**Background**

Job shops turn square, octagonal and round steel stock on CNC lathes, and re-centre square bar by hand in independent-jaw chucks. They need a power chuck with four jaws that close together on the spindle axis. The lathe's hydraulic cylinder works it through a draw tube, and bar feeds through its middle. We expect to sell 1,200 a year.

**Goals**

- Total static grip of at least 75 kN at the cylinder's full pull.
- At least a third of that grip left at the lathe's top speed of 4,200 rpm.
- Jaw travel of at least 6 mm on diameter.
- 45 mm bar passes through; stock from 40 mm across can be gripped.
- Work gripped in jaws bored in place repeats within 0.05 mm.
- Factory cost below €1,200.

**Constraints**

- Spindle: ISO 702-1 A2-6, taper 106.375 mm at the face and 7°7'30" a side, nose 14 mm high, four M12 on 133.4 mm, 19.05 mm drive button.
- Users' plates for other spindles must also fit the back of the chuck: 170 mm register, 5 mm deep, three M6 on 150 mm.
- Draw tube: male M60 x 2, 20 mm of thread, pull and push up to 34.3 kN, stroke 20 mm. Its end position varies between lathes and must be matched from the front of the machine.
- Users' own top jaws must fit: serrations 1.5 mm x 60°, 14 mm slot, M12 screws 25 mm apart.
- Nothing may swing outside 260 mm diameter with the jaws open.
- Mass up to 28 kg, complete with jaws and bolts; it is mounted with a hoist.
- Two-shift work in coolant and steel chips. Greasing once a shift, with the chuck on the spindle.

## Design

## What the pull must become

The draw tube gives 34.3 kN, or 8.6 kN a jaw. The brief wants 75 kN of grip, or 18.8 kN a jaw, and 3 mm of travel each. The mechanism must therefore more than double the force after friction.

Speed is the harder case. At 4,200 rpm (440 rad/s) each kilogram of jaw at 65 mm radius pulls outward with 440² x 0.065 = 12.6 kN.

## Wedge or lever

A bell-crank lever could multiply the pull. Its pivot pin would carry about 38 kN, which asks for a pin of some 14 mm and a short arm of about 12 mm. At a ratio of 4.3 the long arm is then 52 mm, and both arm ends bear on lines that wear. A wedge bears on faces, so I use a sliding plunger with four inclined T-grooves. Each groove pulls a hook on its jaw.

I compare angles at 16 mm of plunger stroke, which leaves 4 mm of the cylinder's 20 for setting. Friction is taken as 0.08, or 4.6°.

- At 10° the jaws travel 5.6 mm on diameter, which is too little.
- At 16° the grip comes to about 73 kN, which is also too little.
- At 13° the travel is 2 x 16 x tan 13° = 7.4 mm. Each hook is pulled inward with 8.6 / tan 17.6° = 27 kN.

Some of that is lost in the ways. The work presses 21 mm in front of the body's face and the wedge pulls up to 54 mm behind it, so a jaw tips with 21.5 kN x 75 mm = 1.6 kN·m. Reactions about 47 mm apart are 34 kN each, and their friction takes 5.5 kN. That leaves 21.5 kN a jaw, or 86 kN in all.

## The narrow ring between tube and bolts

The M60 draw thread needs a nut of about 68 mm outside diameter. The mounting bolts' 13 mm holes on 133.4 mm reach in to a radius of 60.2 mm. The whole wedge must fit between.

The plunger's bore in the body is 116 mm. That leaves 2.2 mm of steel beside each bolt hole, and 1.7 mm at the grinding undercut.

Two plungers, one for each pair of jaws and linked by a rocker, would even out the grip on irregular stock. They would need a second sliding ring in the same 26 mm of radius, and more ground parts. The cost aim and the space both favour one rigid plunger.

Threading the plunger itself onto the tube would save the nut. But the hooks stop the plunger turning, so it could not be set to the tube.

## Hooks and grooves

Each hook is a T: wings 32 mm wide and about 10 mm thick on a 14 mm web. At either end of the stroke 22 mm of its length stays engaged. The lips then bear on about 230 mm², so the pressure is 27,000 / 230 = 117 MPa. Jaws and plunger are 20MnCr5, case-hardened and ground, with 3 mm radii at the wing roots.

The plunger's thinnest wall lies between a groove's floor and the recess for the nut's collar: 39.3 - 37.15 = 2.2 mm.

## Body and ways

The body is 210 mm across and 91 mm long. A 250 mm body would give longer ways, but it adds about 9 kg and would take the chuck to about 32 kg.

Each jaw's flanges, 57 mm wide and 71 mm long, run in a stepped slot with 0.06 mm of play. The body is 42CrMo4, hardened on its ways and bore.

The A2-6 taper could be cut into the body, but the users' other plates need the 170 mm recess. A separate 17 mm adapter of 42CrMo4 carries the taper, and makes the whole 103 mm long behind the face.

## Matching the draw tube

The draw nut turns freely, with its 74 mm collar trapped between the plunger and a screwed ring. A tubular wrench reaches its front slots once the top jaws, which overhang the cover, and the cover itself are off. A sprung ball drops into one of 12 dimples, so the steps are 2 / 12 = 0.17 mm.

Eight M8 screws hold the ring. The pull's equal share is 34,300 / 8 / 36.6 = 117 MPa in each. Prying comes on top, as the collar presses inside the screws' circle; its share has still to be calculated, with the preload.

The plunger stops on the body going forward, and the ring stops on the adapter going back. There the nut stays 1.5 mm clear of the spindle nose. Two marks on the body and a line on jaw 1 show the stroke.

## Top jaws against speed

The soft jaws are aluminium 7075, 71 x 35 x 38 mm. Square noses 35 mm wide close to 35.6 mm across without touching.

With steel top jaws 95 mm long, a jaw set would weigh about 1.74 kg with its centre near 65 mm, and pull outward with about 22 kN at 4,200 rpm. That is as much as its static grip. Aluminium alone would take off about 7 kN and leave 30%, still short of a third. Counterweights add mass and cost. So the top jaws are also 24 mm shorter, which brings their screws and T-nuts 14 mm nearer the axis. A jaw set now weighs about 1.14 kg with its centre near 62 mm, and pulls outward with 440² x 0.062 x 1.14 = 13.7 kN. That leaves 21.5 - 13.7 = 7.8 kN, or 36%. That is barely over a third and rests on the assumed friction, so the grip must be measured at speed before 4,200 rpm is allowed.

Aluminium teeth wear, and the jaws are replaced as they do. The jaw screws are tightened to 80 N·m only, or about 40 kN each, which presses the aluminium under their heads with 330 MPa.

## Chips out, grease in

A cover closes the middle. Its sleeve reaches at least 4 mm into the plunger throughout the stroke, and its flats lap a step on each jaw. There are no rubber seals.

A sunk nipple in each jaw's outer end feeds the flanges and wedge faces through plugged drillings.

## Making it at 1,200 a year

- Body, plunger and adapter are forged, turned and ground. The body's slots are open at their outer ends for the T-cutter, and the plunger's grooves run right through.
- Master jaws reach 4,800 a year, enough for a drop-forging die. Their teeth are broached.
- Top jaws and T-nuts are milled from sawn bar. The jaws stay soft, which keeps a consumable cheap.
- Nut, ring and cover are turned from hollow bar.
- Screws, plugs, nipples and the detent ball are bought.

## Assembly from behind

1. Plug the master jaws' drillings, put the jaws in through the rear bore and slide them outward. Fit the nipples.
2. Join nut, plunger, ring and detent.
3. Push the jaws inward until their mitred ends meet, and enter the plunger. Lead-ins catch the hooks and the grooves draw them outward.
4. Screw on the adapter, then the cover.
5. Slide in the T-nuts, clamp the top jaws and fit the mounting bolts. At the lathe, top jaws and cover come off again while the nut is run onto the draw tube.

## Check against the brief

- **Static grip, 75 kN:** calculated at 86 kN; to be tested.
- **A third of the grip at 4,200 rpm:** calculated at 36%; to be tested with a rotating grip meter before that speed is allowed. The lathe's control must be set to hold the spindle lower when the top jaws are set further out, heavier ones are fitted or the pull is reduced: 95 mm steel jaws allow only 3,390 rpm at full pull, and half the pull allows the aluminium ones only 4,200 x √0.5 = 2,970 rpm.
- **Travel, 6 mm:** met, 7.4 mm.
- **45 mm bar:** met for round bar, and for octagonal bar at 48.7 mm over its corners, with 52 mm clear behind the jaws. Missed for square bar, which is 45 x √2 = 63.6 mm over its corners: the bore passes 52 / √2 = 36.8 mm square at most, and no M60 draw tube could pass 45 mm square. The buyer must say whether square bar has to feed through, and with what tube; no answer is in yet. If it has to, tube and bore must clear 63.6 mm, and the chuck must be laid out anew round them. Bar above 43 mm needs the noses bored or the top jaws set further out.
- **Stock from 40 mm:** met, 35.6 mm.
- **Repeatability, 0.05 mm:** to be tested. Ground ways and jaws bored under load serve it.
- **Swing, 260 mm:** met, 210 mm over the body; the open jaws stay inside its rim.
- **Mass, 28 kg:** met, about 23 kg with bolts. An M10 hole takes a lifting eye.
- **Spindle, rear plates, draw tube and top jaws:** the fits are met by the sizes given, except as follows. The stroke uses 16 of 20 mm. The tube's full pull is not yet carried with the usual margin, as the plunger's wall below shows, and that wall must be worked out for the full push too. Other rear plates must reach inside 114 mm diameter at the front, or the ring has no stop; whether the users' plates do is a question to the buyer that is still open. Backing the nut off along the tube gives up thread engagement, so the least safe engagement must be fixed by calculation before release, and the range of setting is to be tested on each lathe.
- **Greasing on the spindle:** met, with a grease coupler that enters the 16 mm recess round each nipple. Resistance to chips and coolant is to be tested; fine grit can pass the 0.1 to 0.2 mm gaps at the cover, and small chips the 1.5 mm gaps beside the flanges at the rim, so the chuck needs regular stripping.
- **Cost, €1,200:** not costed, so not shown; a full costing is due before release. The single plunger, four equal jaws, bar-turned rings and bought small parts serve it.

Two weak spots remain. I estimate that the plunger's 2.2 mm wall yields at about 1.2 times full pull, where 1.5 is usual, so it needs a proof test and a crack check. Uneven stock can throw the pull onto one pair of jaws and load each of their hooks with an estimated 54 kN, close to the fatigue strength of the case at the roots. Such stock should be gripped at reduced pressure. Both needs are missed. Before release the wall must be thickened to reach 1.5, and checked with the pull on one pair of jaws too, and the hooks' roots strengthened to carry 54 kN with a margin in fatigue. Wall, hooks and lips share the narrow ring between tube and bolts, and a larger root radius narrows the lips, so their thicknesses and radii have to be worked out together. The model has neither change yet.

design.py (build123d, millimetres) builds the pieces and their assembly, and ends with product, the parts list, where each made piece names the folder of its shop programs. Its other words: bodies: what moves as one, the first standing still; joins: how the copies of a body hold; joints: a tree, each at 0 in the pose drawn; holds_by: the pair that keeps a setting, or hand, or load; stops: copies that meet at the end of a range; couples: gears, screws, belts and cables; followers: pushed along until they touch; springs: their two ends; order: each copy with the way it comes from, and how far; show: about six seconds of the product at work; stands: false if it is held, hung or bolted down; mounted: what a wall, door or bench holds; spins: how it spins; hosted: borne by the machine named in part_of; part_of: the larger machine; yearly: how many are made in a year; spec: the ratings, loads, sizes and flows of such a product.

FILE: design.py
"""Four-jaw through-hole wedge power chuck, 210 mm, for an A2-6 lathe spindle.

In each piece z runs along the spindle toward the work, and x outward along a jaw.
"""
from math import radians, sin, tan

from build123d import *


JAWS = 4
BETWEEN = 180 / JAWS  # degrees from a jaw to the holes between the jaws
PLAY = 0.06  # running play of ways, wedges, plunger and T-nuts
EDGE, LEAD_IN = 0.5, 1  # chamfers

# Body
BODY_D, BODY_L, BORE = 210, 91, 52
RIM_CHAMFER, REAR_CHAMFER = 3, 1.5
FACE_RINGS, FACE_RING_DEEP = (98, 164), 0.5
NECK_W, WAY_W, CHANNEL_W = 37, 60, 28  # the three steps of a jaw slot
WAY_TOP, WAY_FLOOR, FLOOR = -16, -32, -36
MOUTH_BEVEL, MOUTH_L, MOUTH_R = 2, 20, 5  # bevel where the channel leaves the rim
CAVITY_D, CAVITY_Z = 116, -26
UNDERCUT_W, UNDERCUT_DEEP = 3, 0.5  # run-out of the ground cavity
POCKET_W, POCKET_AT, POCKET_Z = 22, 60, -58  # room for a hook's web
STOP_M, STOP_PCD, STOP_DEEP, STOP_SINK = 8, 177, 14, 10  # tapped holes for work stops
EYE_M, EYE_Z, EYE_DEEP, EYE_SINK, EYE_ANGLE = 10, -43, 17, 12, 135  # for a lifting eye

# Rear recess: power chuck 8 in. Adapter: ISO 702-1 A2-6
RECESS_D, RECESS_DEEP, RECESS_PLAY, ADAPTER_T = 170, 5, 0.02, 17
TAPER_D, TAPER_ANGLE = 106.375, 7.125
BUTTON_D, BUTTON_DEEP, BUTTON_ANGLE = 19.5, 8, 75  # pocket for the drive button
BOLT_M, BOLT_PCD, BOLT_HOLE, BOLT_CBORE = 12, 133.4, 13, 20
BOLT_L, BOLT_SEAT = 100, 21  # the bolts that hold the chuck to the spindle, and their seats
FIX_M, FIX_L, FIX_COUNT, FIX_PCD, FIX_DEEP = 6, 20, 3, 150, 12  # adapter screws
FIX_HOLE, FIX_CBORE, FIX_SEAT = 6.6, 11, 7

# Wedge
WEDGE_ANGLE, STROKE = 13, 16
SLOPE = tan(radians(WEDGE_ANGLE))
JAW_STROKE = STROKE * SLOPE
WEDGE_AT, WEDGE_Z = 32, -22  # where the wedge face meets a master jaw's inner end, chuck open
WING_W, WING_T, WEB_W, SIDE_GAP = 32, 10, 14, 0.5  # the hook's T section
WING_R = 3  # root between wing and web
MARK_AT, MARK_L, MARK_W, MARK_DEEP = 92, 6, 0.7, 0.3  # stroke marks at jaw 1

# Jaw joint: jaw 8 in, serration 1.5 x 60 degrees, slot 14, two M12 at 25
PITCH, TOOTH_ANGLE, TOOTH_LAND, TOOTH_R = 1.5, 60, 0.25, 0.15
FLANK = tan(radians(TOOTH_ANGLE / 2))
TOOTH_DEEP = (PITCH - TOOTH_LAND) / 2 / FLANK  # to where the flanks would meet
MESH = (PITCH / 2 - TOOTH_LAND) / FLANK
SLOT_W, JAW_M, JAW_SCREW_L, JAW_SCREW_GAP = 14, 12, 30, 25

# Master jaw, from its inner end and the body's face
MASTER_L, MASTER_TOP, FLANGE_W, RIB_Z = 71, 3, 57, -35
RIB_W = CHANNEL_W - 2 * SIDE_GAP
END_W, END_BEVEL = 39, 3  # the flanges' ends fall back with the rim
MITRE = 6  # the jaws meet here when pushed in to take the plunger
STEP_L, STEP_GAP = 6, 0.2  # the inner end runs under the cover
NICK_H, NICK_R = 3.5, 1  # round run-out between the ground neck and flange
TEE_W, TEE_TOP, TEE_FLOOR, TEE_WALL = 21, -7, -16, 3  # the T-slot is shut at its inner end
TEE_END = TEE_WALL + TEE_W / 2
HOOK_Z, WEB_ROOT, WEB_TIP, WEB_R = -66, 32, 22, 8
BAY_Z = CAVITY_Z + SIDE_GAP
BAY_L, BAY_R, BAY_EDGE, HEEL_R = 29, 5, 2.5, 1  # room for the plunger's lips beside the web
RUNOUT_AT = (13.5, BAY_Z - BAY_R)  # round end of the ground wings
NIPPLE_Z, NIPPLE_CBORE, NIPPLE_SEAT = -25.5, 16, 12
NIPPLE_M, NIPPLE_L, NIPPLE_DEEP = 6, 5.5, 8  # DIN 71412 A
GALLERY_D, GALLERY_END, FEED_D, WAY_FEED, WEDGE_FEED = 5, 13, 4.2, 44, 16.5  # grease ways
PORT_D, PORT_GAP, PORT_Z, WING_PORT_GAP = 2.5, 44, -50, 24  # grease outlets on flanges and wings
FLUTE_R, FLUTE_DEEP = 3, 0.4  # closed grooves that spread the grease
FLUTE_TOP, FLUTE_UNDER, FLUTE_END = 7, 34, 64  # their ends on the flanges
PLUG_M, PLUG_L, PLUG_DEEP = 5, 4, 5.2  # plugs shut the three drilled ends
PLUGS = [Pos(WEDGE_FEED, 0, HOOK_Z) * Rot(180, 0, 0),
         *[Pos(WAY_FEED, side * FLANGE_W / 2, NIPPLE_Z) * Rot(-90 * side, 0, 0) for side in (-1, 1)]]

# Soft top jaw, from its nose and the tips of its teeth
TOP_L, TOP_W, TOP_H, TOP_GROOVE = 71, 35, 38, 5
NOSE_AT = 21.5  # from the axis, chuck open
TOP_HEEL = 14  # from the outer screw to the outer end
TOP_HOLES = (TOP_L - TOP_HEEL - JAW_SCREW_GAP, TOP_L - TOP_HEEL)
TOP_HOLE, TOP_CBORE, TOP_SEAT = 13, 19, 22
TOP_TEETH = [PITCH * (i + 0.5) for i in range(int(TOP_L / PITCH) + 1)]
MASTER_TEETH = [STEP_L + PITCH * i for i in range(int((MASTER_L - STEP_L) / PITCH) + 1)]

# T-nut
TNUT_L, TNUT_W, TNUT_H, TNUT_HEAD = 45, 20, 21, 8.5

# Chip cover
COVER_D, COVER_T, COVER_FLATS, COVER_PLAY = 82, 7, 67, 0.2
SLEEVE_D, COVER_L = 56, 42
COVER_M, COVER_SCREW_L, COVER_PCD = 5, 10, 69
COVER_HOLE, COVER_CBORE, COVER_SEAT = 5.5, 10, 3

# Plunger, draw nut and retaining ring
PLUNGER_L = 32
SPIGOT_D, SPIGOT_L = 63, WEDGE_Z - CAVITY_Z  # laps the cover's sleeve at full stroke
GROOVE_AT, GROOVE_W, THROAT_W = WEDGE_AT + SPIGOT_L * SLOPE, WING_W + 2 * SIDE_GAP, WEB_W + 2 * WING_R
LIP_ROOT_D, LIP_ROOT_AT = 6, 7.2  # round roots of the ground lips
ENTRY_R = 1.8  # corners of the lead-in round a groove's mouth
RIM_GROOVE_W, RIM_GROOVE_DEEP = 3, 0.5  # leads grease from the wedges round the rim
DRAW_M, DRAW_PITCH, DRAW_L = 60, 2, 20  # M60 x 2 for the draw tube
RELIEF_D, RELIEF_W = 60.5, 4
NUT_D, NUT_FRONT, NUT_REAR, COLLAR_D, COLLAR_T = 68, 15, -13.5, 74, 4
NUT_PLAY, NUT_FLOAT = 0.3, 0.2
WRENCH_W, WRENCH_DEEP = 10, 5
RING_D, RING_T, NOTCH_W, NOTCH_AT, NOTCH_R, NOTCH_DEEP = 114, 12, 34, 38, 4.5, 8.5
RING_M, RING_SCREW_L, RING_PCD, RING_DEEP = 8, 16, 97, 14
RING_HOLE, RING_CBORE, RING_SEAT = 8.5, 13.5, 8.2
RING_SPREAD = 13.5  # degrees from the middle of a sector to its two screws
RING_ANGLES = [BETWEEN * (2 * i + 1) + side * RING_SPREAD for i in range(JAWS) for side in (-1, 1)]

# Detent of the draw nut
DIMPLES, DIMPLE_D, DIMPLE_PILOT, DIMPLE_DEEP, BALL_D = 12, 4, 2, 1.2, 5
DETENT_HOLE, DETENT_M, DETENT_SCREW_L, DETENT_DEEP = 5.1, 6, 6, 10
SPRING_D, SPRING_WIRE, SPRING_COILS, SPRING_FREE, SPRING_L = 4.7, 0.7, 8, 14, 11
DETENT_Z = -RING_T / 2
BALL_AT = (NUT_D - DIMPLE_D + BALL_D / sin(radians(45))) / 2
BALL_LIFT = (NUT_D + BALL_D) / 2 - BALL_AT
SPRING_AT = BALL_AT + BALL_D / 2

UP = (Align.CENTER, Align.CENTER, Align.MIN)
DOWN = (Align.CENTER, Align.CENTER, Align.MAX)
OUTWARD = (Align.MIN, Align.CENTER, Align.MIN)


def wedge_x(z):
    """How far a wedge face has moved outward at the height z of a master jaw."""
    return (WEDGE_Z - z) * SLOPE


def corners(sketch, *points):
    """The sketch's corners at these points."""
    return [sketch.vertices().sort_by_distance((*p, 0))[0] for p in points]


def serration(places, tips, way):
    """Section of the vee grooves that are cut from the height of the tips, up (1) or down (-1)."""
    half = (PITCH - TOOTH_LAND) / 2
    with BuildSketch(mode=Mode.PRIVATE) as vee:
        Polygon((-way * half, 0), (way * half, 0), (0, way * TOOTH_DEEP), align=None)
        fillet(corners(vee, (0, way * TOOTH_DEEP)), TOOTH_R)
    with BuildSketch(Plane.XZ) as grooves:
        with Locations(*[(x, tips) for x in places]):
            add(vee.sketch)
    return grooves.sketch


def flute(length):
    """A grease groove along x, in a face that looks along z."""
    with BuildPart() as groove:
        with BuildSketch(Plane.XY.offset(FLUTE_R - FLUTE_DEEP)):
            SlotCenterToCenter(length, 2 * FLUTE_R)
            split(bisect_by=Plane.XZ)
        revolve(axis=Axis((0, 0, FLUTE_R - FLUTE_DEEP), (1, 0, 0)))
    return groove.part


def mark():
    """An engraved line along y, in a face that looks along z."""
    with BuildPart() as line:
        with BuildSketch(Plane.XY.reverse()):
            SlotCenterToCenter(MARK_L, MARK_W, rotation=90)
        extrude(amount=MARK_DEEP, taper=45)
    return line.part


def make_body():
    rim, cavity, seat = BODY_D / 2, CAVITY_D / 2, RECESS_DEEP - BODY_L
    with BuildPart() as body:
        with BuildSketch(Plane.XZ) as half:
            Polygon((SLEEVE_D / 2, CAVITY_Z), (cavity, CAVITY_Z), (cavity, seat), (RECESS_D / 2, seat),
                    (RECESS_D / 2, -BODY_L), (rim, -BODY_L), (rim, 0), (COVER_D / 2, 0),
                    (COVER_D / 2, -COVER_T), (SLEEVE_D / 2, -COVER_T), align=None)
            chamfer(corners(half, (rim, 0)), RIM_CHAMFER)
            chamfer(corners(half, (rim, -BODY_L)), REAR_CHAMFER)
            chamfer(corners(half, (cavity, seat), (RECESS_D / 2, -BODY_L), (SLEEVE_D / 2, -COVER_T)), EDGE)
            with Locations((cavity, CAVITY_Z - UNDERCUT_W / 2)):
                Rectangle(2 * UNDERCUT_DEEP, UNDERCUT_W, mode=Mode.SUBTRACT)
            with Locations(*[(d / 2, 0) for d in FACE_RINGS]):
                RegularPolygon(FACE_RING_DEEP, 4, mode=Mode.SUBTRACT)
        revolve(axis=Axis.Z)
        # Jaw slots
        for plane in (Plane.XZ, Plane.YZ):
            with BuildSketch(plane):
                for width, top, floor in ((NECK_W, 0, WAY_TOP), (WAY_W, WAY_TOP, WAY_FLOOR), (CHANNEL_W, WAY_FLOOR, FLOOR)):
                    with Locations((0, (top + floor) / 2)):
                        Rectangle(width, top - floor)
            extrude(amount=BODY_D, both=True, mode=Mode.SUBTRACT)
        with BuildSketch(Plane.XY.offset(FLOOR).reverse()):
            with PolarLocations(rim - MOUTH_BEVEL + MOUTH_R, JAWS):
                SlotCenterToCenter(MOUTH_L, 2 * MOUTH_R, rotation=90)
        extrude(amount=2 * MOUTH_BEVEL, taper=45, mode=Mode.SUBTRACT)
        # Hook pockets
        with BuildSketch(Plane.XY.offset(POCKET_Z)):
            for angle in (0, 90):
                SlotCenterToCenter(2 * POCKET_AT, POCKET_W, rotation=angle)
        extrude(amount=FLOOR - POCKET_Z, mode=Mode.SUBTRACT)
        # Holes
        with PolarLocations(BOLT_PCD / 2, JAWS, BETWEEN):
            CounterBoreHole(BOLT_HOLE / 2, BOLT_CBORE / 2, BOLT_SEAT)
            CounterSinkHole(BOLT_CBORE / 2, BOLT_CBORE / 2 + EDGE, BOLT_SEAT, 90)
        with PolarLocations(STOP_PCD / 2, JAWS, BETWEEN):
            CounterSinkHole(STOP_M / 2, STOP_SINK / 2, STOP_DEEP, 90)
        with PolarLocations(COVER_PCD / 2, JAWS, BETWEEN):
            Hole(COVER_M / 2, -WAY_TOP)
        with Locations((0, 0, seat)), PolarLocations(FIX_PCD / 2, FIX_COUNT):
            Hole(FIX_M / 2, FIX_DEEP)
        with Locations(Rot(0, 0, EYE_ANGLE) * Pos(rim, 0, EYE_Z) * Rot(0, 90, 0)):
            CounterSinkHole(EYE_M / 2, EYE_SINK / 2, EYE_DEEP, 90)
        # The line on master jaw 1 stands at these marks when fully open and fully shut
        with Locations(*[(x, -(NECK_W + MARK_L) / 2) for x in (MARK_AT, MARK_AT - JAW_STROKE)]):
            add(mark(), mode=Mode.SUBTRACT)
    return body.part


def bay_outline(wing):
    """What is cut from each side of a hook to leave the web and a wing of this thickness; y is the jaw's z."""
    tip, heel = HOOK_Z + LEAD_IN, BAY_Z - 2 * BAY_R
    nose, back, past = wing + wedge_x(tip), WEB_ROOT + 2 * WEB_R, 2 * BAY_R
    with BuildSketch(mode=Mode.PRIVATE) as outline:
        Polygon((wing + wedge_x(RUNOUT_AT[1]), RUNOUT_AT[1]), (nose, tip), (nose - past, tip - past), (back, tip - past),
                (back, RIB_Z), (BAY_L, RIB_Z), (BAY_L, BAY_Z), (RUNOUT_AT[0], BAY_Z), align=None)
        with Locations(RUNOUT_AT):
            Circle(BAY_R)
        for corner, radius in (((BAY_L, BAY_Z), BAY_R), ((BAY_L, RIB_Z), BAY_EDGE), ((wing + wedge_x(heel), heel), HEEL_R)):
            fillet(corners(outline, corner), radius)
    return outline.sketch


def make_master_jaw():
    side, gap, tip = FLANGE_W / 2, PLAY / 2, HOOK_Z + LEAD_IN
    with BuildPart() as bay:
        with BuildSketch(Plane.XZ.offset(WEB_W / 2)):
            add(bay_outline(WING_T - gap))
        extrude(amount=side)
        fillet(bay.faces().sort_by(Axis.Y)[-1].edges(), WING_R)
        mirror(about=Plane.XZ)
    with BuildPart() as jaw:
        # Flanges and neck
        with BuildSketch(Plane.XY.offset(WAY_FLOOR + gap)):
            Polygon((0, MITRE - side), (MITRE, -side), (MASTER_L - END_BEVEL, -side), (MASTER_L, -END_W / 2),
                    (MASTER_L, END_W / 2), (MASTER_L - END_BEVEL, side), (MITRE, side), (0, side - MITRE), align=None)
        extrude(amount=WAY_TOP - WAY_FLOOR - PLAY)
        with Locations((0, 0, WAY_TOP - gap)):
            Box(MASTER_L, NECK_W - PLAY, MASTER_TOP - WAY_TOP + gap, align=OUTWARD)
        with BuildSketch(Plane.YZ):
            with Locations((0, WAY_TOP - gap + NICK_H / 2)), GridLocations(NECK_W - PLAY - 2 * NICK_R + NICK_H, 0, 2, 1):
                RectangleRounded(NICK_H, NICK_H, NICK_R)
        extrude(amount=MASTER_L, mode=Mode.SUBTRACT)
        # Rib and hook
        with Locations((0, 0, HOOK_Z)):
            Box(WEB_TIP, FLANGE_W, BAY_Z - HOOK_Z, align=OUTWARD, mode=Mode.SUBTRACT)
            Box(WEB_TIP, WING_W, BAY_Z - HOOK_Z, align=OUTWARD)
        with BuildSketch(Plane.XZ) as web:
            Polygon((0, BAY_Z), (0, HOOK_Z), (WEB_TIP, HOOK_Z), (WEB_ROOT, RIB_Z), (MASTER_L, RIB_Z), (MASTER_L, BAY_Z), align=None)
            fillet(corners(web, (WEB_ROOT, RIB_Z)), WEB_R)
        extrude(amount=RIB_W / 2, both=True)
        # Wedge faces, each with a lead-in at the hook's end
        with BuildSketch(Plane.XZ):
            Polygon((0, WEDGE_Z + gap / SLOPE), (0, HOOK_Z), (wedge_x(tip) + gap + LEAD_IN, HOOK_Z), (wedge_x(tip) + gap, tip), align=None)
        extrude(amount=side, both=True, mode=Mode.SUBTRACT)
        add(bay.part, mode=Mode.SUBTRACT)
        # Step for the cover, T-slot, teeth and stroke mark
        with Locations((0, 0, -COVER_T - STEP_GAP)):
            Box(STEP_L, NECK_W, MASTER_TOP + COVER_T + STEP_GAP, align=OUTWARD, mode=Mode.SUBTRACT)
        with Locations((0, 0, TEE_TOP)):
            Box(MASTER_L, SLOT_W, MASTER_TOP - TEE_TOP, align=OUTWARD, mode=Mode.SUBTRACT)
        with BuildSketch(Plane.XY.offset(TEE_FLOOR)):
            SlotCenterPoint((MASTER_L, 0), (TEE_END, 0), TEE_W)
        extrude(amount=TEE_TOP - TEE_FLOOR, mode=Mode.SUBTRACT)
        extrude(serration(MASTER_TEETH, MASTER_TOP, -1), NECK_W, both=True, mode=Mode.SUBTRACT)
        with Locations(Pos(MARK_AT - WEDGE_AT, gap - NECK_W / 2, MARK_L / 2) * Rot(90, 0, 0)):
            add(mark(), mode=Mode.SUBTRACT)
        # Nipple seat, gallery and plugged grease ways
        with Locations(Pos(MASTER_L, 0, NIPPLE_Z) * Rot(0, 90, 0)):
            CounterSinkHole(NIPPLE_CBORE / 2, NIPPLE_CBORE / 2 + EDGE, NIPPLE_SEAT, 90)
            Hole(NIPPLE_M / 2, NIPPLE_SEAT + NIPPLE_DEEP)
            Hole(GALLERY_D / 2, MASTER_L - GALLERY_END)
        for plug, deep in zip(PLUGS, (NIPPLE_Z - HOOK_Z, side, side)):
            with Locations(plug):
                CounterBoreHole(FEED_D / 2, PLUG_M / 2, PLUG_DEEP, deep)
        # Outlets and grooves on both faces of the flanges
        with Locations((WAY_FEED, 0, NIPPLE_Z)), GridLocations(0, PORT_GAP, 1, 2):
            Hole(PORT_D / 2)
        for start, z, turn in ((FLUTE_TOP, WAY_TOP - gap, 0), (FLUTE_UNDER, WAY_FLOOR + gap, 180)):
            with Locations(Pos((start + FLUTE_END) / 2, 0, z) * Rot(turn, 0, 0)), GridLocations(0, PORT_GAP, 1, 2):
                add(flute(FLUTE_END - start), mode=Mode.SUBTRACT)
        # A groove across the inner wedge face feeds an outlet through each wing
        with Locations(Pos(wedge_x(PORT_Z) + gap, 0, PORT_Z) * Rot(0, -90, 0)):
            Hole(PORT_D / 2, WEDGE_FEED - wedge_x(PORT_Z))
            with GridLocations(0, WING_PORT_GAP, 1, 2):
                Hole(PORT_D / 2, 2 * WING_T)
            with Locations(Rot(0, -WEDGE_ANGLE, 90)):
                add(flute(WING_PORT_GAP), mode=Mode.SUBTRACT)
    return jaw.part


def make_top_jaw():
    with BuildPart() as jaw:
        Box(TOP_L, TOP_W, TOP_H, align=OUTWARD)
        chamfer(jaw.edges().filter_by(Axis.Z), EDGE)
        chamfer(jaw.edges().group_by(Axis.Z)[-1], EDGE)
        Box(TOP_L, SLOT_W, TOP_GROOVE, align=OUTWARD, mode=Mode.SUBTRACT)
        extrude(serration(TOP_TEETH, 0, 1), TOP_W, both=True, mode=Mode.SUBTRACT)
        with Locations(*[(x, 0, TOP_H) for x in TOP_HOLES]):
            CounterBoreHole(TOP_HOLE / 2, TOP_CBORE / 2, TOP_SEAT)
            CounterSinkHole(TOP_CBORE / 2, TOP_CBORE / 2 + EDGE, TOP_SEAT, 90)
    return jaw.part


def make_t_nut():
    with BuildPart() as nut:
        Box(TNUT_L, TNUT_W, TNUT_HEAD, align=DOWN)
        Box(TNUT_L, SLOT_W - PLAY, TNUT_H - TNUT_HEAD, align=UP)
        chamfer(nut.edges().group_by(Axis.Z)[0], EDGE)
        with GridLocations(JAW_SCREW_GAP, 0, 2, 1):
            Hole(JAW_M / 2)
    return nut.part


def make_wedge_plunger():
    rim, bore, spigot = (CAVITY_D - PLAY) / 2, SLEEVE_D / 2, SPIGOT_D / 2
    nut, collar = (NUT_D + NUT_PLAY) / 2, (COLLAR_D + NUT_PLAY) / 2
    thrust, room = COLLAR_T + NUT_FLOAT - PLUNGER_L, NUT_FRONT + SIDE_GAP - PLUNGER_L
    lean = PLUNGER_L * SLOPE
    with BuildPart() as groove:
        for width, deep in ((GROOVE_W, WING_T), (THROAT_W, rim)):
            with BuildSketch(Plane.XZ):
                Polygon((0, 0), (lean, -PLUNGER_L), (lean + deep, -PLUNGER_L), (deep, 0), align=None)
            extrude(amount=width / 2, both=True)
        with Locations(Pos(LIP_ROOT_AT, 0, 0) * Rot(0, -WEDGE_ANGLE, 0)), GridLocations(0, GROOVE_W, 1, 2):
            Cylinder(LIP_ROOT_D / 2, 2 * (PLUNGER_L + LIP_ROOT_D))
        with BuildSketch(Plane((WING_T / 2, 0, 0), (1, 0, 0), (0, 0, -1))):  # lead-in round the mouth
            RectangleRounded(WING_T + 2 * LEAD_IN, GROOVE_W + 2 * LEAD_IN, ENTRY_R)
        extrude(amount=LEAD_IN + EDGE, taper=45)
    with BuildPart() as plunger:
        with BuildSketch(Plane.XZ) as half:
            Polygon((bore, SPIGOT_L), (bore, room), (nut, room), (nut, thrust), (collar, thrust), (collar, -PLUNGER_L),
                    (rim, -PLUNGER_L), (rim, 0), (spigot, 0), (spigot, SPIGOT_L), align=None)
            chamfer(corners(half, (rim, 0), (rim, -PLUNGER_L), (bore, SPIGOT_L), (spigot, SPIGOT_L), (nut, thrust)), EDGE)
            with Locations((rim, -PLUNGER_L / 2)):
                Rectangle(2 * RIM_GROOVE_DEEP, RIM_GROOVE_W, mode=Mode.SUBTRACT)
        revolve(axis=Axis.Z)
        with PolarLocations(GROOVE_AT, JAWS):
            add(groove.part, mode=Mode.SUBTRACT)
        with Locations(*[Rot(0, 0, a) * Pos(RING_PCD / 2, 0, -PLUNGER_L) for a in RING_ANGLES]):
            Hole(RING_M / 2, RING_DEEP)
    return plunger.part


def make_draw_nut():
    outside, thread, end = NUT_D / 2, DRAW_M / 2, NUT_REAR + DRAW_L
    with BuildPart() as nut:
        with BuildSketch(Plane.XZ) as half:
            Polygon((thread, NUT_REAR), (outside, NUT_REAR), (outside, 0), (COLLAR_D / 2, 0), (COLLAR_D / 2, COLLAR_T),
                    (outside, COLLAR_T), (outside, NUT_FRONT), (BORE / 2, NUT_FRONT), (BORE / 2, end + RELIEF_W),
                    (RELIEF_D / 2, end + RELIEF_W), (RELIEF_D / 2, end), (thread, end), align=None)
            chamfer(corners(half, (thread, NUT_REAR), (outside, NUT_REAR), (outside, NUT_FRONT), (BORE / 2, NUT_FRONT),
                            (COLLAR_D / 2, COLLAR_T)), EDGE)
        revolve(axis=Axis.Z)
        with Locations((0, 0, NUT_FRONT)):  # slots for the tubular wrench
            Box(COLLAR_D, WRENCH_W, WRENCH_DEEP, align=DOWN, mode=Mode.SUBTRACT)
            Box(WRENCH_W, COLLAR_D, WRENCH_DEEP, align=DOWN, mode=Mode.SUBTRACT)
        with Locations((0, 0, DETENT_Z)), PolarLocations(outside, DIMPLES, BETWEEN), Locations(Rot(0, 90, 0)):
            CounterSinkHole(DIMPLE_PILOT / 2, DIMPLE_D / 2, DIMPLE_DEEP, 90)
    return nut.part


def make_retaining_ring():
    with BuildPart() as ring:
        Cylinder(RING_D / 2, RING_T, align=DOWN)
        Hole((NUT_D + NUT_PLAY) / 2)
        chamfer(ring.edges().filter_by(GeomType.CIRCLE), EDGE)
        with BuildSketch():  # notches that clear the hooks' ends
            with PolarLocations(NOTCH_AT + NOTCH_W / 2, JAWS):
                RectangleRounded(NOTCH_W, NOTCH_W, NOTCH_R)
        extrude(amount=-NOTCH_DEEP, mode=Mode.SUBTRACT)
        with Locations(*[Rot(0, 0, a) * Pos(RING_PCD / 2, 0, -RING_T) * Rot(180, 0, 0) for a in RING_ANGLES]):
            CounterBoreHole(RING_HOLE / 2, RING_CBORE / 2, RING_SEAT)
        with Locations(Rot(0, 0, BETWEEN) * Pos(RING_D / 2, 0, DETENT_Z) * Rot(0, 90, 0)):
            CounterBoreHole(DETENT_HOLE / 2, DETENT_M / 2, DETENT_DEEP, RING_D / 2)
    return ring.part


def make_chip_cover():
    rim, sleeve = (COVER_D - COVER_PLAY) / 2, (SLEEVE_D - COVER_PLAY) / 2
    with BuildPart() as cover:
        with BuildSketch(Plane.XZ) as half:
            Polygon((BORE / 2, 0), (BORE / 2, -COVER_L), (sleeve, -COVER_L), (sleeve, -COVER_T), (rim, -COVER_T), (rim, 0), align=None)
            chamfer(corners(half, (BORE / 2, 0), (rim, -COVER_T), (rim, 0)), EDGE)
            chamfer(corners(half, (BORE / 2, -COVER_L)), LEAD_IN)  # leads bar in; the square outer edge scrapes the plunger's bore
        revolve(axis=Axis.Z)
        Box(COVER_FLATS, COVER_FLATS, COVER_L, align=DOWN, mode=Mode.INTERSECT)  # the flats lap the master jaws' steps
        with PolarLocations(COVER_PCD / 2, JAWS, BETWEEN):
            CounterBoreHole(COVER_HOLE / 2, COVER_CBORE / 2, COVER_SEAT)
    return cover.part


def make_spindle_adapter():
    rim, small = (RECESS_D - RECESS_PLAY) / 2, TAPER_D / 2 - ADAPTER_T * tan(radians(TAPER_ANGLE))
    with BuildPart() as adapter:
        with BuildSketch(Plane.XZ) as half:
            Polygon((TAPER_D / 2, 0), (rim, 0), (rim, ADAPTER_T), (small, ADAPTER_T), align=None)
            chamfer(half.vertices(), LEAD_IN)
        revolve(axis=Axis.Z)
        with PolarLocations(BOLT_PCD / 2, JAWS, BETWEEN):
            Hole(BOLT_HOLE / 2)
        with PolarLocations(BOLT_PCD / 2, 1, BUTTON_ANGLE):
            Hole(BUTTON_D / 2, BUTTON_DEEP)
        with Locations(Rot(180, 0, 0)), PolarLocations(FIX_PCD / 2, FIX_COUNT):
            CounterBoreHole(FIX_HOLE / 2, FIX_CBORE / 2, FIX_SEAT)
    return adapter.part


def make_detent_spring():
    """The coil's envelope at its fitted length."""
    with BuildPart() as spring:
        Cylinder(SPRING_D / 2, SPRING_L, align=UP)
        Hole(SPRING_D / 2 - SPRING_WIRE)
    return spring.part


def make_detent_ball():
    with BuildPart() as ball:
        Sphere(BALL_D / 2)
    return ball.part


def make_cap_screw(d, length):
    """ISO 4762."""
    head, key = {6: (10, 5), 8: (13, 6), 12: (18, 10)}[d]
    with BuildPart() as screw:
        Cylinder(head / 2, d, align=UP)
        Cylinder(d / 2, length, align=DOWN)
        chamfer(screw.edges().group_by(Axis.Z)[-1], d / 12)
        chamfer(screw.edges().group_by(Axis.Z)[0], 0.6)
        with BuildSketch(Plane.XY.offset(d)):
            RegularPolygon(key / 2, 6, major_radius=False)
        extrude(amount=-0.55 * d, mode=Mode.SUBTRACT)
    return screw.part


def make_cover_screw():
    """ISO 7380 M5."""
    head, high, rim, crown, key = 9.5, 2.75, 0.4, 3.8, 3
    with BuildPart() as screw:
        with BuildSketch(Plane.XZ):
            with BuildLine():
                Polyline((crown / 2, high), (0, high), (0, 0), (head / 2, 0), (head / 2, rim))
                RadiusArc((head / 2, rim), (crown / 2, high), -COVER_M)
            make_face()
        revolve(axis=Axis.Z)
        Cylinder(COVER_M / 2, COVER_SCREW_L, align=DOWN)
        with BuildSketch(Plane.XY.offset(high)):
            RegularPolygon(key / 2, 6, major_radius=False)
        extrude(amount=-2, mode=Mode.SUBTRACT)
    return screw.part


def make_set_screw(d, length):
    """ISO 4026."""
    with BuildPart() as screw:
        Cylinder(d / 2, length, align=DOWN)
        chamfer(screw.edges().group_by(Axis.Z)[0], 0.6)
        with BuildSketch():
            RegularPolygon(d / 4, 6, major_radius=False)
        extrude(amount=-0.4 * d, mode=Mode.SUBTRACT)
    return screw.part


def make_grease_nipple():
    """DIN 71412 A, M6."""
    flats, hexagon, head, ball = 7, 3, 7.5, 0.9
    with BuildPart() as nipple:
        Cylinder(NIPPLE_M / 2, NIPPLE_L, align=DOWN)
        chamfer(nipple.edges().group_by(Axis.Z)[0], 0.6)
        with BuildSketch():
            RegularPolygon(flats / 2, 6, major_radius=False, rotation=30)
        extrude(amount=hexagon)
        with BuildSketch(Plane.XZ), Locations((0, hexagon)):
            Polygon((0, 0), (3, 0), (2.45, 1.4), (2.45, 2.8), (3.25, 3.8), (3.25, 4.9), (1.6, head), (0, head), align=None)
        revolve(axis=Axis.Z)
        with Locations((0, 0, hexagon + head)):
            Hole(1, 0.5)
        with Locations((0, 0, hexagon + head - ball)):
            Sphere(ball)
        with Locations((0, 0, hexagon)):
            Cylinder(1.25, hexagon + NIPPLE_L, align=DOWN, mode=Mode.SUBTRACT)
    return nipple.part


# Places. The spindle lies level, the face looks to -y, and the jaws stand open on the diagonals.
CHUCK = Pos(0, 0, BODY_D / 2) * Rot(90, 0, 0) * Rot(0, 0, BETWEEN)
SLOTS = [CHUCK * Rot(0, 0, 2 * BETWEEN * i) for i in range(JAWS)]
SECTORS = [slot * Rot(0, 0, BETWEEN) for slot in SLOTS]
RING = CHUCK * Pos(0, 0, CAVITY_Z - PLUNGER_L)
DETENT = RING * Rot(0, 0, BETWEEN) * Pos(0, 0, DETENT_Z) * Rot(0, 90, 0)
ADAPTER = CHUCK * Pos(0, 0, RECESS_DEEP - BODY_L - ADAPTER_T)
TOPS = [slot * Pos(NOSE_AT, 0, MASTER_TOP - MESH) for slot in SLOTS]
FLIP = Rot(180, 0, 0)

if __name__ == "__main__":
    master_jaw, top_jaw, t_nut, nipple = make_master_jaw(), make_top_jaw(), make_t_nut(), make_grease_nipple()
    jaw_screw, bolt = make_cap_screw(JAW_M, JAW_SCREW_L), make_cap_screw(BOLT_M, BOLT_L)
    ring_screw, adapter_screw = make_cap_screw(RING_M, RING_SCREW_L), make_cap_screw(FIX_M, FIX_L)
    cover_screw, plug = make_cover_screw(), make_set_screw(PLUG_M, PLUG_L)
    assembly = Compound(children=[
        CHUCK * make_body(),  # Body-1
        *[s * Pos(WEDGE_AT, 0, 0) * master_jaw for s in SLOTS],  # Master jaw
        *[s * Pos(WEDGE_AT + MASTER_L - NIPPLE_SEAT, 0, NIPPLE_Z) * Rot(0, 90, 0) * nipple for s in SLOTS],  # Grease nipple
        *[s * Pos(WEDGE_AT, 0, 0) * p * plug for s in SLOTS for p in PLUGS],  # Grease plug
        *[s * Pos(NOSE_AT + sum(TOP_HOLES) / 2, 0, TEE_TOP) * t_nut for s in SLOTS],  # T-nut
        *[t * top_jaw for t in TOPS],  # Top jaw
        *[t * Pos(x, 0, TOP_H - TOP_SEAT) * jaw_screw for t in TOPS for x in TOP_HOLES],  # Jaw screw
        CHUCK * Pos(0, 0, CAVITY_Z) * make_wedge_plunger(),  # Wedge plunger-1
        RING * make_draw_nut(),  # Draw nut-1
        RING * make_retaining_ring(),  # Retaining ring-1
        *[RING * Rot(0, 0, a) * Pos(RING_PCD / 2, 0, RING_SEAT - RING_T) * FLIP * ring_screw for a in RING_ANGLES],  # Ring screw
        DETENT * Pos(0, 0, BALL_AT) * make_detent_ball(),  # Detent ball-1
        DETENT * Pos(0, 0, SPRING_AT) * make_detent_spring(),  # Detent spring-1
        DETENT * Pos(0, 0, SPRING_AT + SPRING_L + DETENT_SCREW_L) * make_set_screw(DETENT_M, DETENT_SCREW_L),  # Detent screw-1
        ADAPTER * make_spindle_adapter(),  # Spindle adapter-1
        *[ADAPTER * p * Pos(0, 0, FIX_SEAT) * FLIP * adapter_screw for p in PolarLocations(FIX_PCD / 2, FIX_COUNT)],  # Adapter screw
        CHUCK * make_chip_cover(),  # Chip cover-1
        *[s * Pos(COVER_PCD / 2, 0, -COVER_SEAT) * cover_screw for s in SECTORS],  # Cover screw
        *[s * Pos(BOLT_PCD / 2, 0, -BOLT_SEAT) * bolt for s in SECTORS],  # Mounting bolt
    ])


def point(place, x=0, y=0, z=0):
    """A point of a place, in the product's frame."""
    return list((place * Pos(x, y, z)).position)


def way(place, x=0, y=0, z=0):
    """A direction of a place, in the product's frame."""
    return list(Vector(point(place, x, y, z)) - place.position)


def copies(name, count):
    return [f"{name}-{n}" for n in range(1, count + 1)]


FRONT, REAR, RADIAL = way(CHUCK, z=1), way(CHUCK, z=-1), way(DETENT, z=1)
NUMBERED, RING_SCREWS = list(enumerate(SLOTS, 1)), copies("Ring screw", len(RING_ANGLES))
JAW_PLUGS = {n: copies("Grease plug", n * len(PLUGS))[-len(PLUGS):] for n, _ in NUMBERED}
PULL, GRIP = 34300, 85800  # newtons at the draw tube, and at all jaws together at rest

product = {
    "name": "Four-jaw through-hole power chuck, 210 mm, A2-6",
    "yearly": 1200,
    "part_of": "CNC lathe",
    "stands": False,
    "mounted": ["Spindle adapter-1", *copies("Mounting bolt", JAWS)],
    "pieces": {
        "Body": {"folder": "body", "material": "alloy steel 42CrMo4", "finish": "ground steel"},
        "Master jaw": {"folder": "master_jaw", "material": "case-hardening steel 20MnCr5", "finish": "ground steel"},
        "Top jaw": {"folder": "top_jaw", "material": "aluminium 7075", "finish": "aluminium"},  # soft, to be bored to the work
        "T-nut": {"folder": "t_nut", "material": "alloy steel 42CrMo4", "finish": "blackened steel"},
        "Wedge plunger": {"folder": "wedge_plunger", "material": "case-hardening steel 20MnCr5", "finish": "ground steel"},
        "Draw nut": {"folder": "draw_nut", "material": "steel C45", "finish": "steel", "threads": [
            {"male": False, "d": DRAW_M, "pitch": DRAW_PITCH, "from": [0, 0, NUT_REAR], "to": [0, 0, NUT_REAR + DRAW_L]}]},
        "Retaining ring": {"folder": "retaining_ring", "material": "alloy steel 42CrMo4", "finish": "steel"},
        "Chip cover": {"folder": "chip_cover", "material": "steel C45", "finish": "blackened steel"},
        "Spindle adapter": {"folder": "spindle_adapter", "material": "alloy steel 42CrMo4", "finish": "ground steel"},
        "Detent spring": {"folder": "detent_spring", "material": "spring steel", "finish": "steel"},
        "Detent ball": {"bought": f"BALL {BALL_D}"},
        "Detent screw": {"bought": f"ISO4026 M{DETENT_M}x{DETENT_SCREW_L}", "finish": "blackened steel"},
        "Grease plug": {"bought": f"ISO4026 M{PLUG_M}x{PLUG_L}", "finish": "blackened steel"},
        # The cap screws are of class 12.9
        "Jaw screw": {"bought": f"ISO4762 M{JAW_M}x{JAW_SCREW_L}", "finish": "blackened steel"},
        "Ring screw": {"bought": f"ISO4762 M{RING_M}x{RING_SCREW_L}", "finish": "blackened steel"},
        "Adapter screw": {"bought": f"ISO4762 M{FIX_M}x{FIX_L}", "finish": "blackened steel"},
        "Cover screw": {"bought": f"ISO7380 M{COVER_M}x{COVER_SCREW_L}", "finish": "blackened steel"},
        "Mounting bolt": {"bought": f"ISO4762 M{BOLT_M}x{BOLT_L}", "finish": "steel", "hosted": True},
        "Grease nipple": {"bought": "grease nipple M6, DIN 71412 A, straight", "material": "zinc steel", "finish": "zinc steel",
                          "grams": 3.1, "threads": [{"male": True, "d": NIPPLE_M, "pitch": 1, "from": [0, 0, -NIPPLE_L], "to": [0, 0, 0]}]},
    },
    "bodies": {
        "chuck": ["Body-1"],
        "plunger": ["Wedge plunger-1", "Retaining ring-1", "Detent spring-1", "Detent screw-1", *RING_SCREWS],
        "nut": ["Draw nut-1"],
        "ball": ["Detent ball-1"],
        # With its screws slack a top jaw and its T-nut shift in steps of 1.5, or turn end for end; fixed here
        **{f"jaw {n}": [f"Master jaw-{n}", f"Grease nipple-{n}", *JAW_PLUGS[n], f"T-nut-{n}", f"Top jaw-{n}",
                        f"Jaw screw-{2 * n - 1}", f"Jaw screw-{2 * n}"] for n, _ in NUMBERED},
    },
    # Thread-locking adhesive: the set screws seat on nothing, and the short ring screws take each pull
    "joins": [["Detent screw-1", "Retaining ring-1", "glue"], *[[plug, f"Master jaw-{n}", "glue"] for n in JAW_PLUGS for plug in JAW_PLUGS[n]],
              *[[screw, "Wedge plunger-1", "glue"] for screw in RING_SCREWS]],
    "joints": [
        {"name": "draw", "type": "slide", "on": "chuck", "moves": "plunger", "at": point(RING), "axis": REAR, "range": [0, STROKE]},
        *[{"name": f"grip {n}", "type": "slide", "on": "chuck", "moves": f"jaw {n}", "at": point(s, WEDGE_AT + MASTER_L / 2, 0, NIPPLE_Z),
           "axis": way(s, -1), "range": [0, JAW_STROKE]} for n, s in NUMBERED],
        # With the cover off, a wrench screws the nut along the lathe's draw tube; only its turn is given
        {"name": "set stroke", "type": "hinge", "on": "plunger", "moves": "nut", "at": point(RING), "axis": FRONT,
         "holds_by": ["Detent ball-1", "Draw nut-1"]},
        {"name": "detent", "type": "slide", "on": "plunger", "moves": "ball", "at": point(DETENT, z=BALL_AT), "axis": RADIAL,
         "range": [0, BALL_LIFT]},
    ],
    "stops": [{"joint": "draw", "at": 0, "between": ["Wedge plunger-1", "Body-1"]},
              {"joint": "draw", "at": STROKE, "between": ["Retaining ring-1", "Spindle adapter-1"]}],
    "couples": [{"follows": f"grip {n}", "drive": "draw", "ratio": SLOPE, "between": [f"Master jaw-{n}", "Wedge plunger-1"]} for n, _ in NUMBERED],
    "followers": [{"joint": "detent", "between": ["Detent ball-1", "Draw nut-1"], "toward": -1}],
    "springs": [{"copy": "Detent spring-1", "from": ["ball", point(DETENT, z=SPRING_AT)], "to": ["plunger", point(DETENT, z=SPRING_AT + SPRING_L)]}],
    "order": [
        {"put": ["Body-1"]},
        *[{"group": f"master {n}", "steps": [
            {"put": [f"Master jaw-{n}"]},
            *[{"put": [plug], "from": way(s * p, z=1), "travel": 10} for plug, p in zip(JAW_PLUGS[n], PLUGS)]]} for n, s in NUMBERED],
        *[{"put": [f"@master {n}"], "path": [way(s, -CAVITY_D / 2), way(s, z=-100)]} for n, s in NUMBERED],
        *[{"put": [f"Grease nipple-{n}"], "from": way(s, 1), "travel": 25} for n, s in NUMBERED],
        {"group": "plunger", "steps": [
            {"put": ["Wedge plunger-1"]},
            {"put": ["Draw nut-1"], "from": REAR, "travel": 20},
            {"put": ["Retaining ring-1"], "from": REAR, "travel": 25},
            {"put": RING_SCREWS, "from": REAR, "travel": 35},
            *[{"put": [f"Detent {name}-1"], "from": RADIAL, "travel": 30} for name in ("ball", "spring", "screw")]]},
        # The jaws are first pushed in until their mitres meet, and the plunger draws them out as it enters; one straight move
        {"put": ["@plunger"], "from": REAR, "travel": 75},
        {"put": ["Spindle adapter-1"], "from": REAR, "travel": 20},
        {"put": copies("Adapter screw", FIX_COUNT), "from": REAR, "travel": 35},
        {"put": ["Chip cover-1"], "from": FRONT, "travel": 55},
        {"put": copies("Cover screw", JAWS), "from": FRONT, "travel": 20},
        *[{"put": [f"T-nut-{n}"], "from": way(s, 1), "travel": 70} for n, s in NUMBERED],
        {"put": copies("Top jaw", JAWS), "from": FRONT, "travel": 20},
        {"put": copies("Jaw screw", 2 * JAWS), "from": FRONT, "travel": 60},
        {"put": copies("Mounting bolt", JAWS), "from": FRONT, "travel": 170},
    ],
    "spins": {"axis": FRONT, "at": point(ADAPTER)},
    "show": [{"move": {"draw": STROKE}, "seconds": 1}, {"move": {"draw": 0}, "seconds": 1}, {"move": {"draw": STROKE}, "seconds": 1},
             {"move": {"spin": 360}, "seconds": 2.5}, {"move": {"draw": 0}, "seconds": 1}],
    "spec": {
        "size": [BODY_D, None, BODY_D],
        "grams": 23000,  # with adapter, top jaws and bolts
        "mates": [["Spindle adapter-1", "A2-6 chuck"], ["Body-1", "power chuck 8 in"], ["Top jaw-1", "jaw 8 in"], ["Draw nut-1", "M60x2"]],
        # One cylinder pulls all the jaws; each is given its quarter of pull and grip
        "work": [{"drive": "draw", "by": "fluid", "out": f"grip {n}", "travel": 3.7, "newtons": GRIP / JAWS, "rated": PULL / JAWS} for n, _ in NUMBERED],
        "loads": [{"on": "Draw nut-1", "newtons": PULL, "way": REAR},
                  *[{"on": f"Top jaw-{n}", "newtons": GRIP / JAWS, "way": way(t, 1), "at": point(t, z=TOP_H / 2)} for n, t in enumerate(TOPS, 1)]],
    },
}
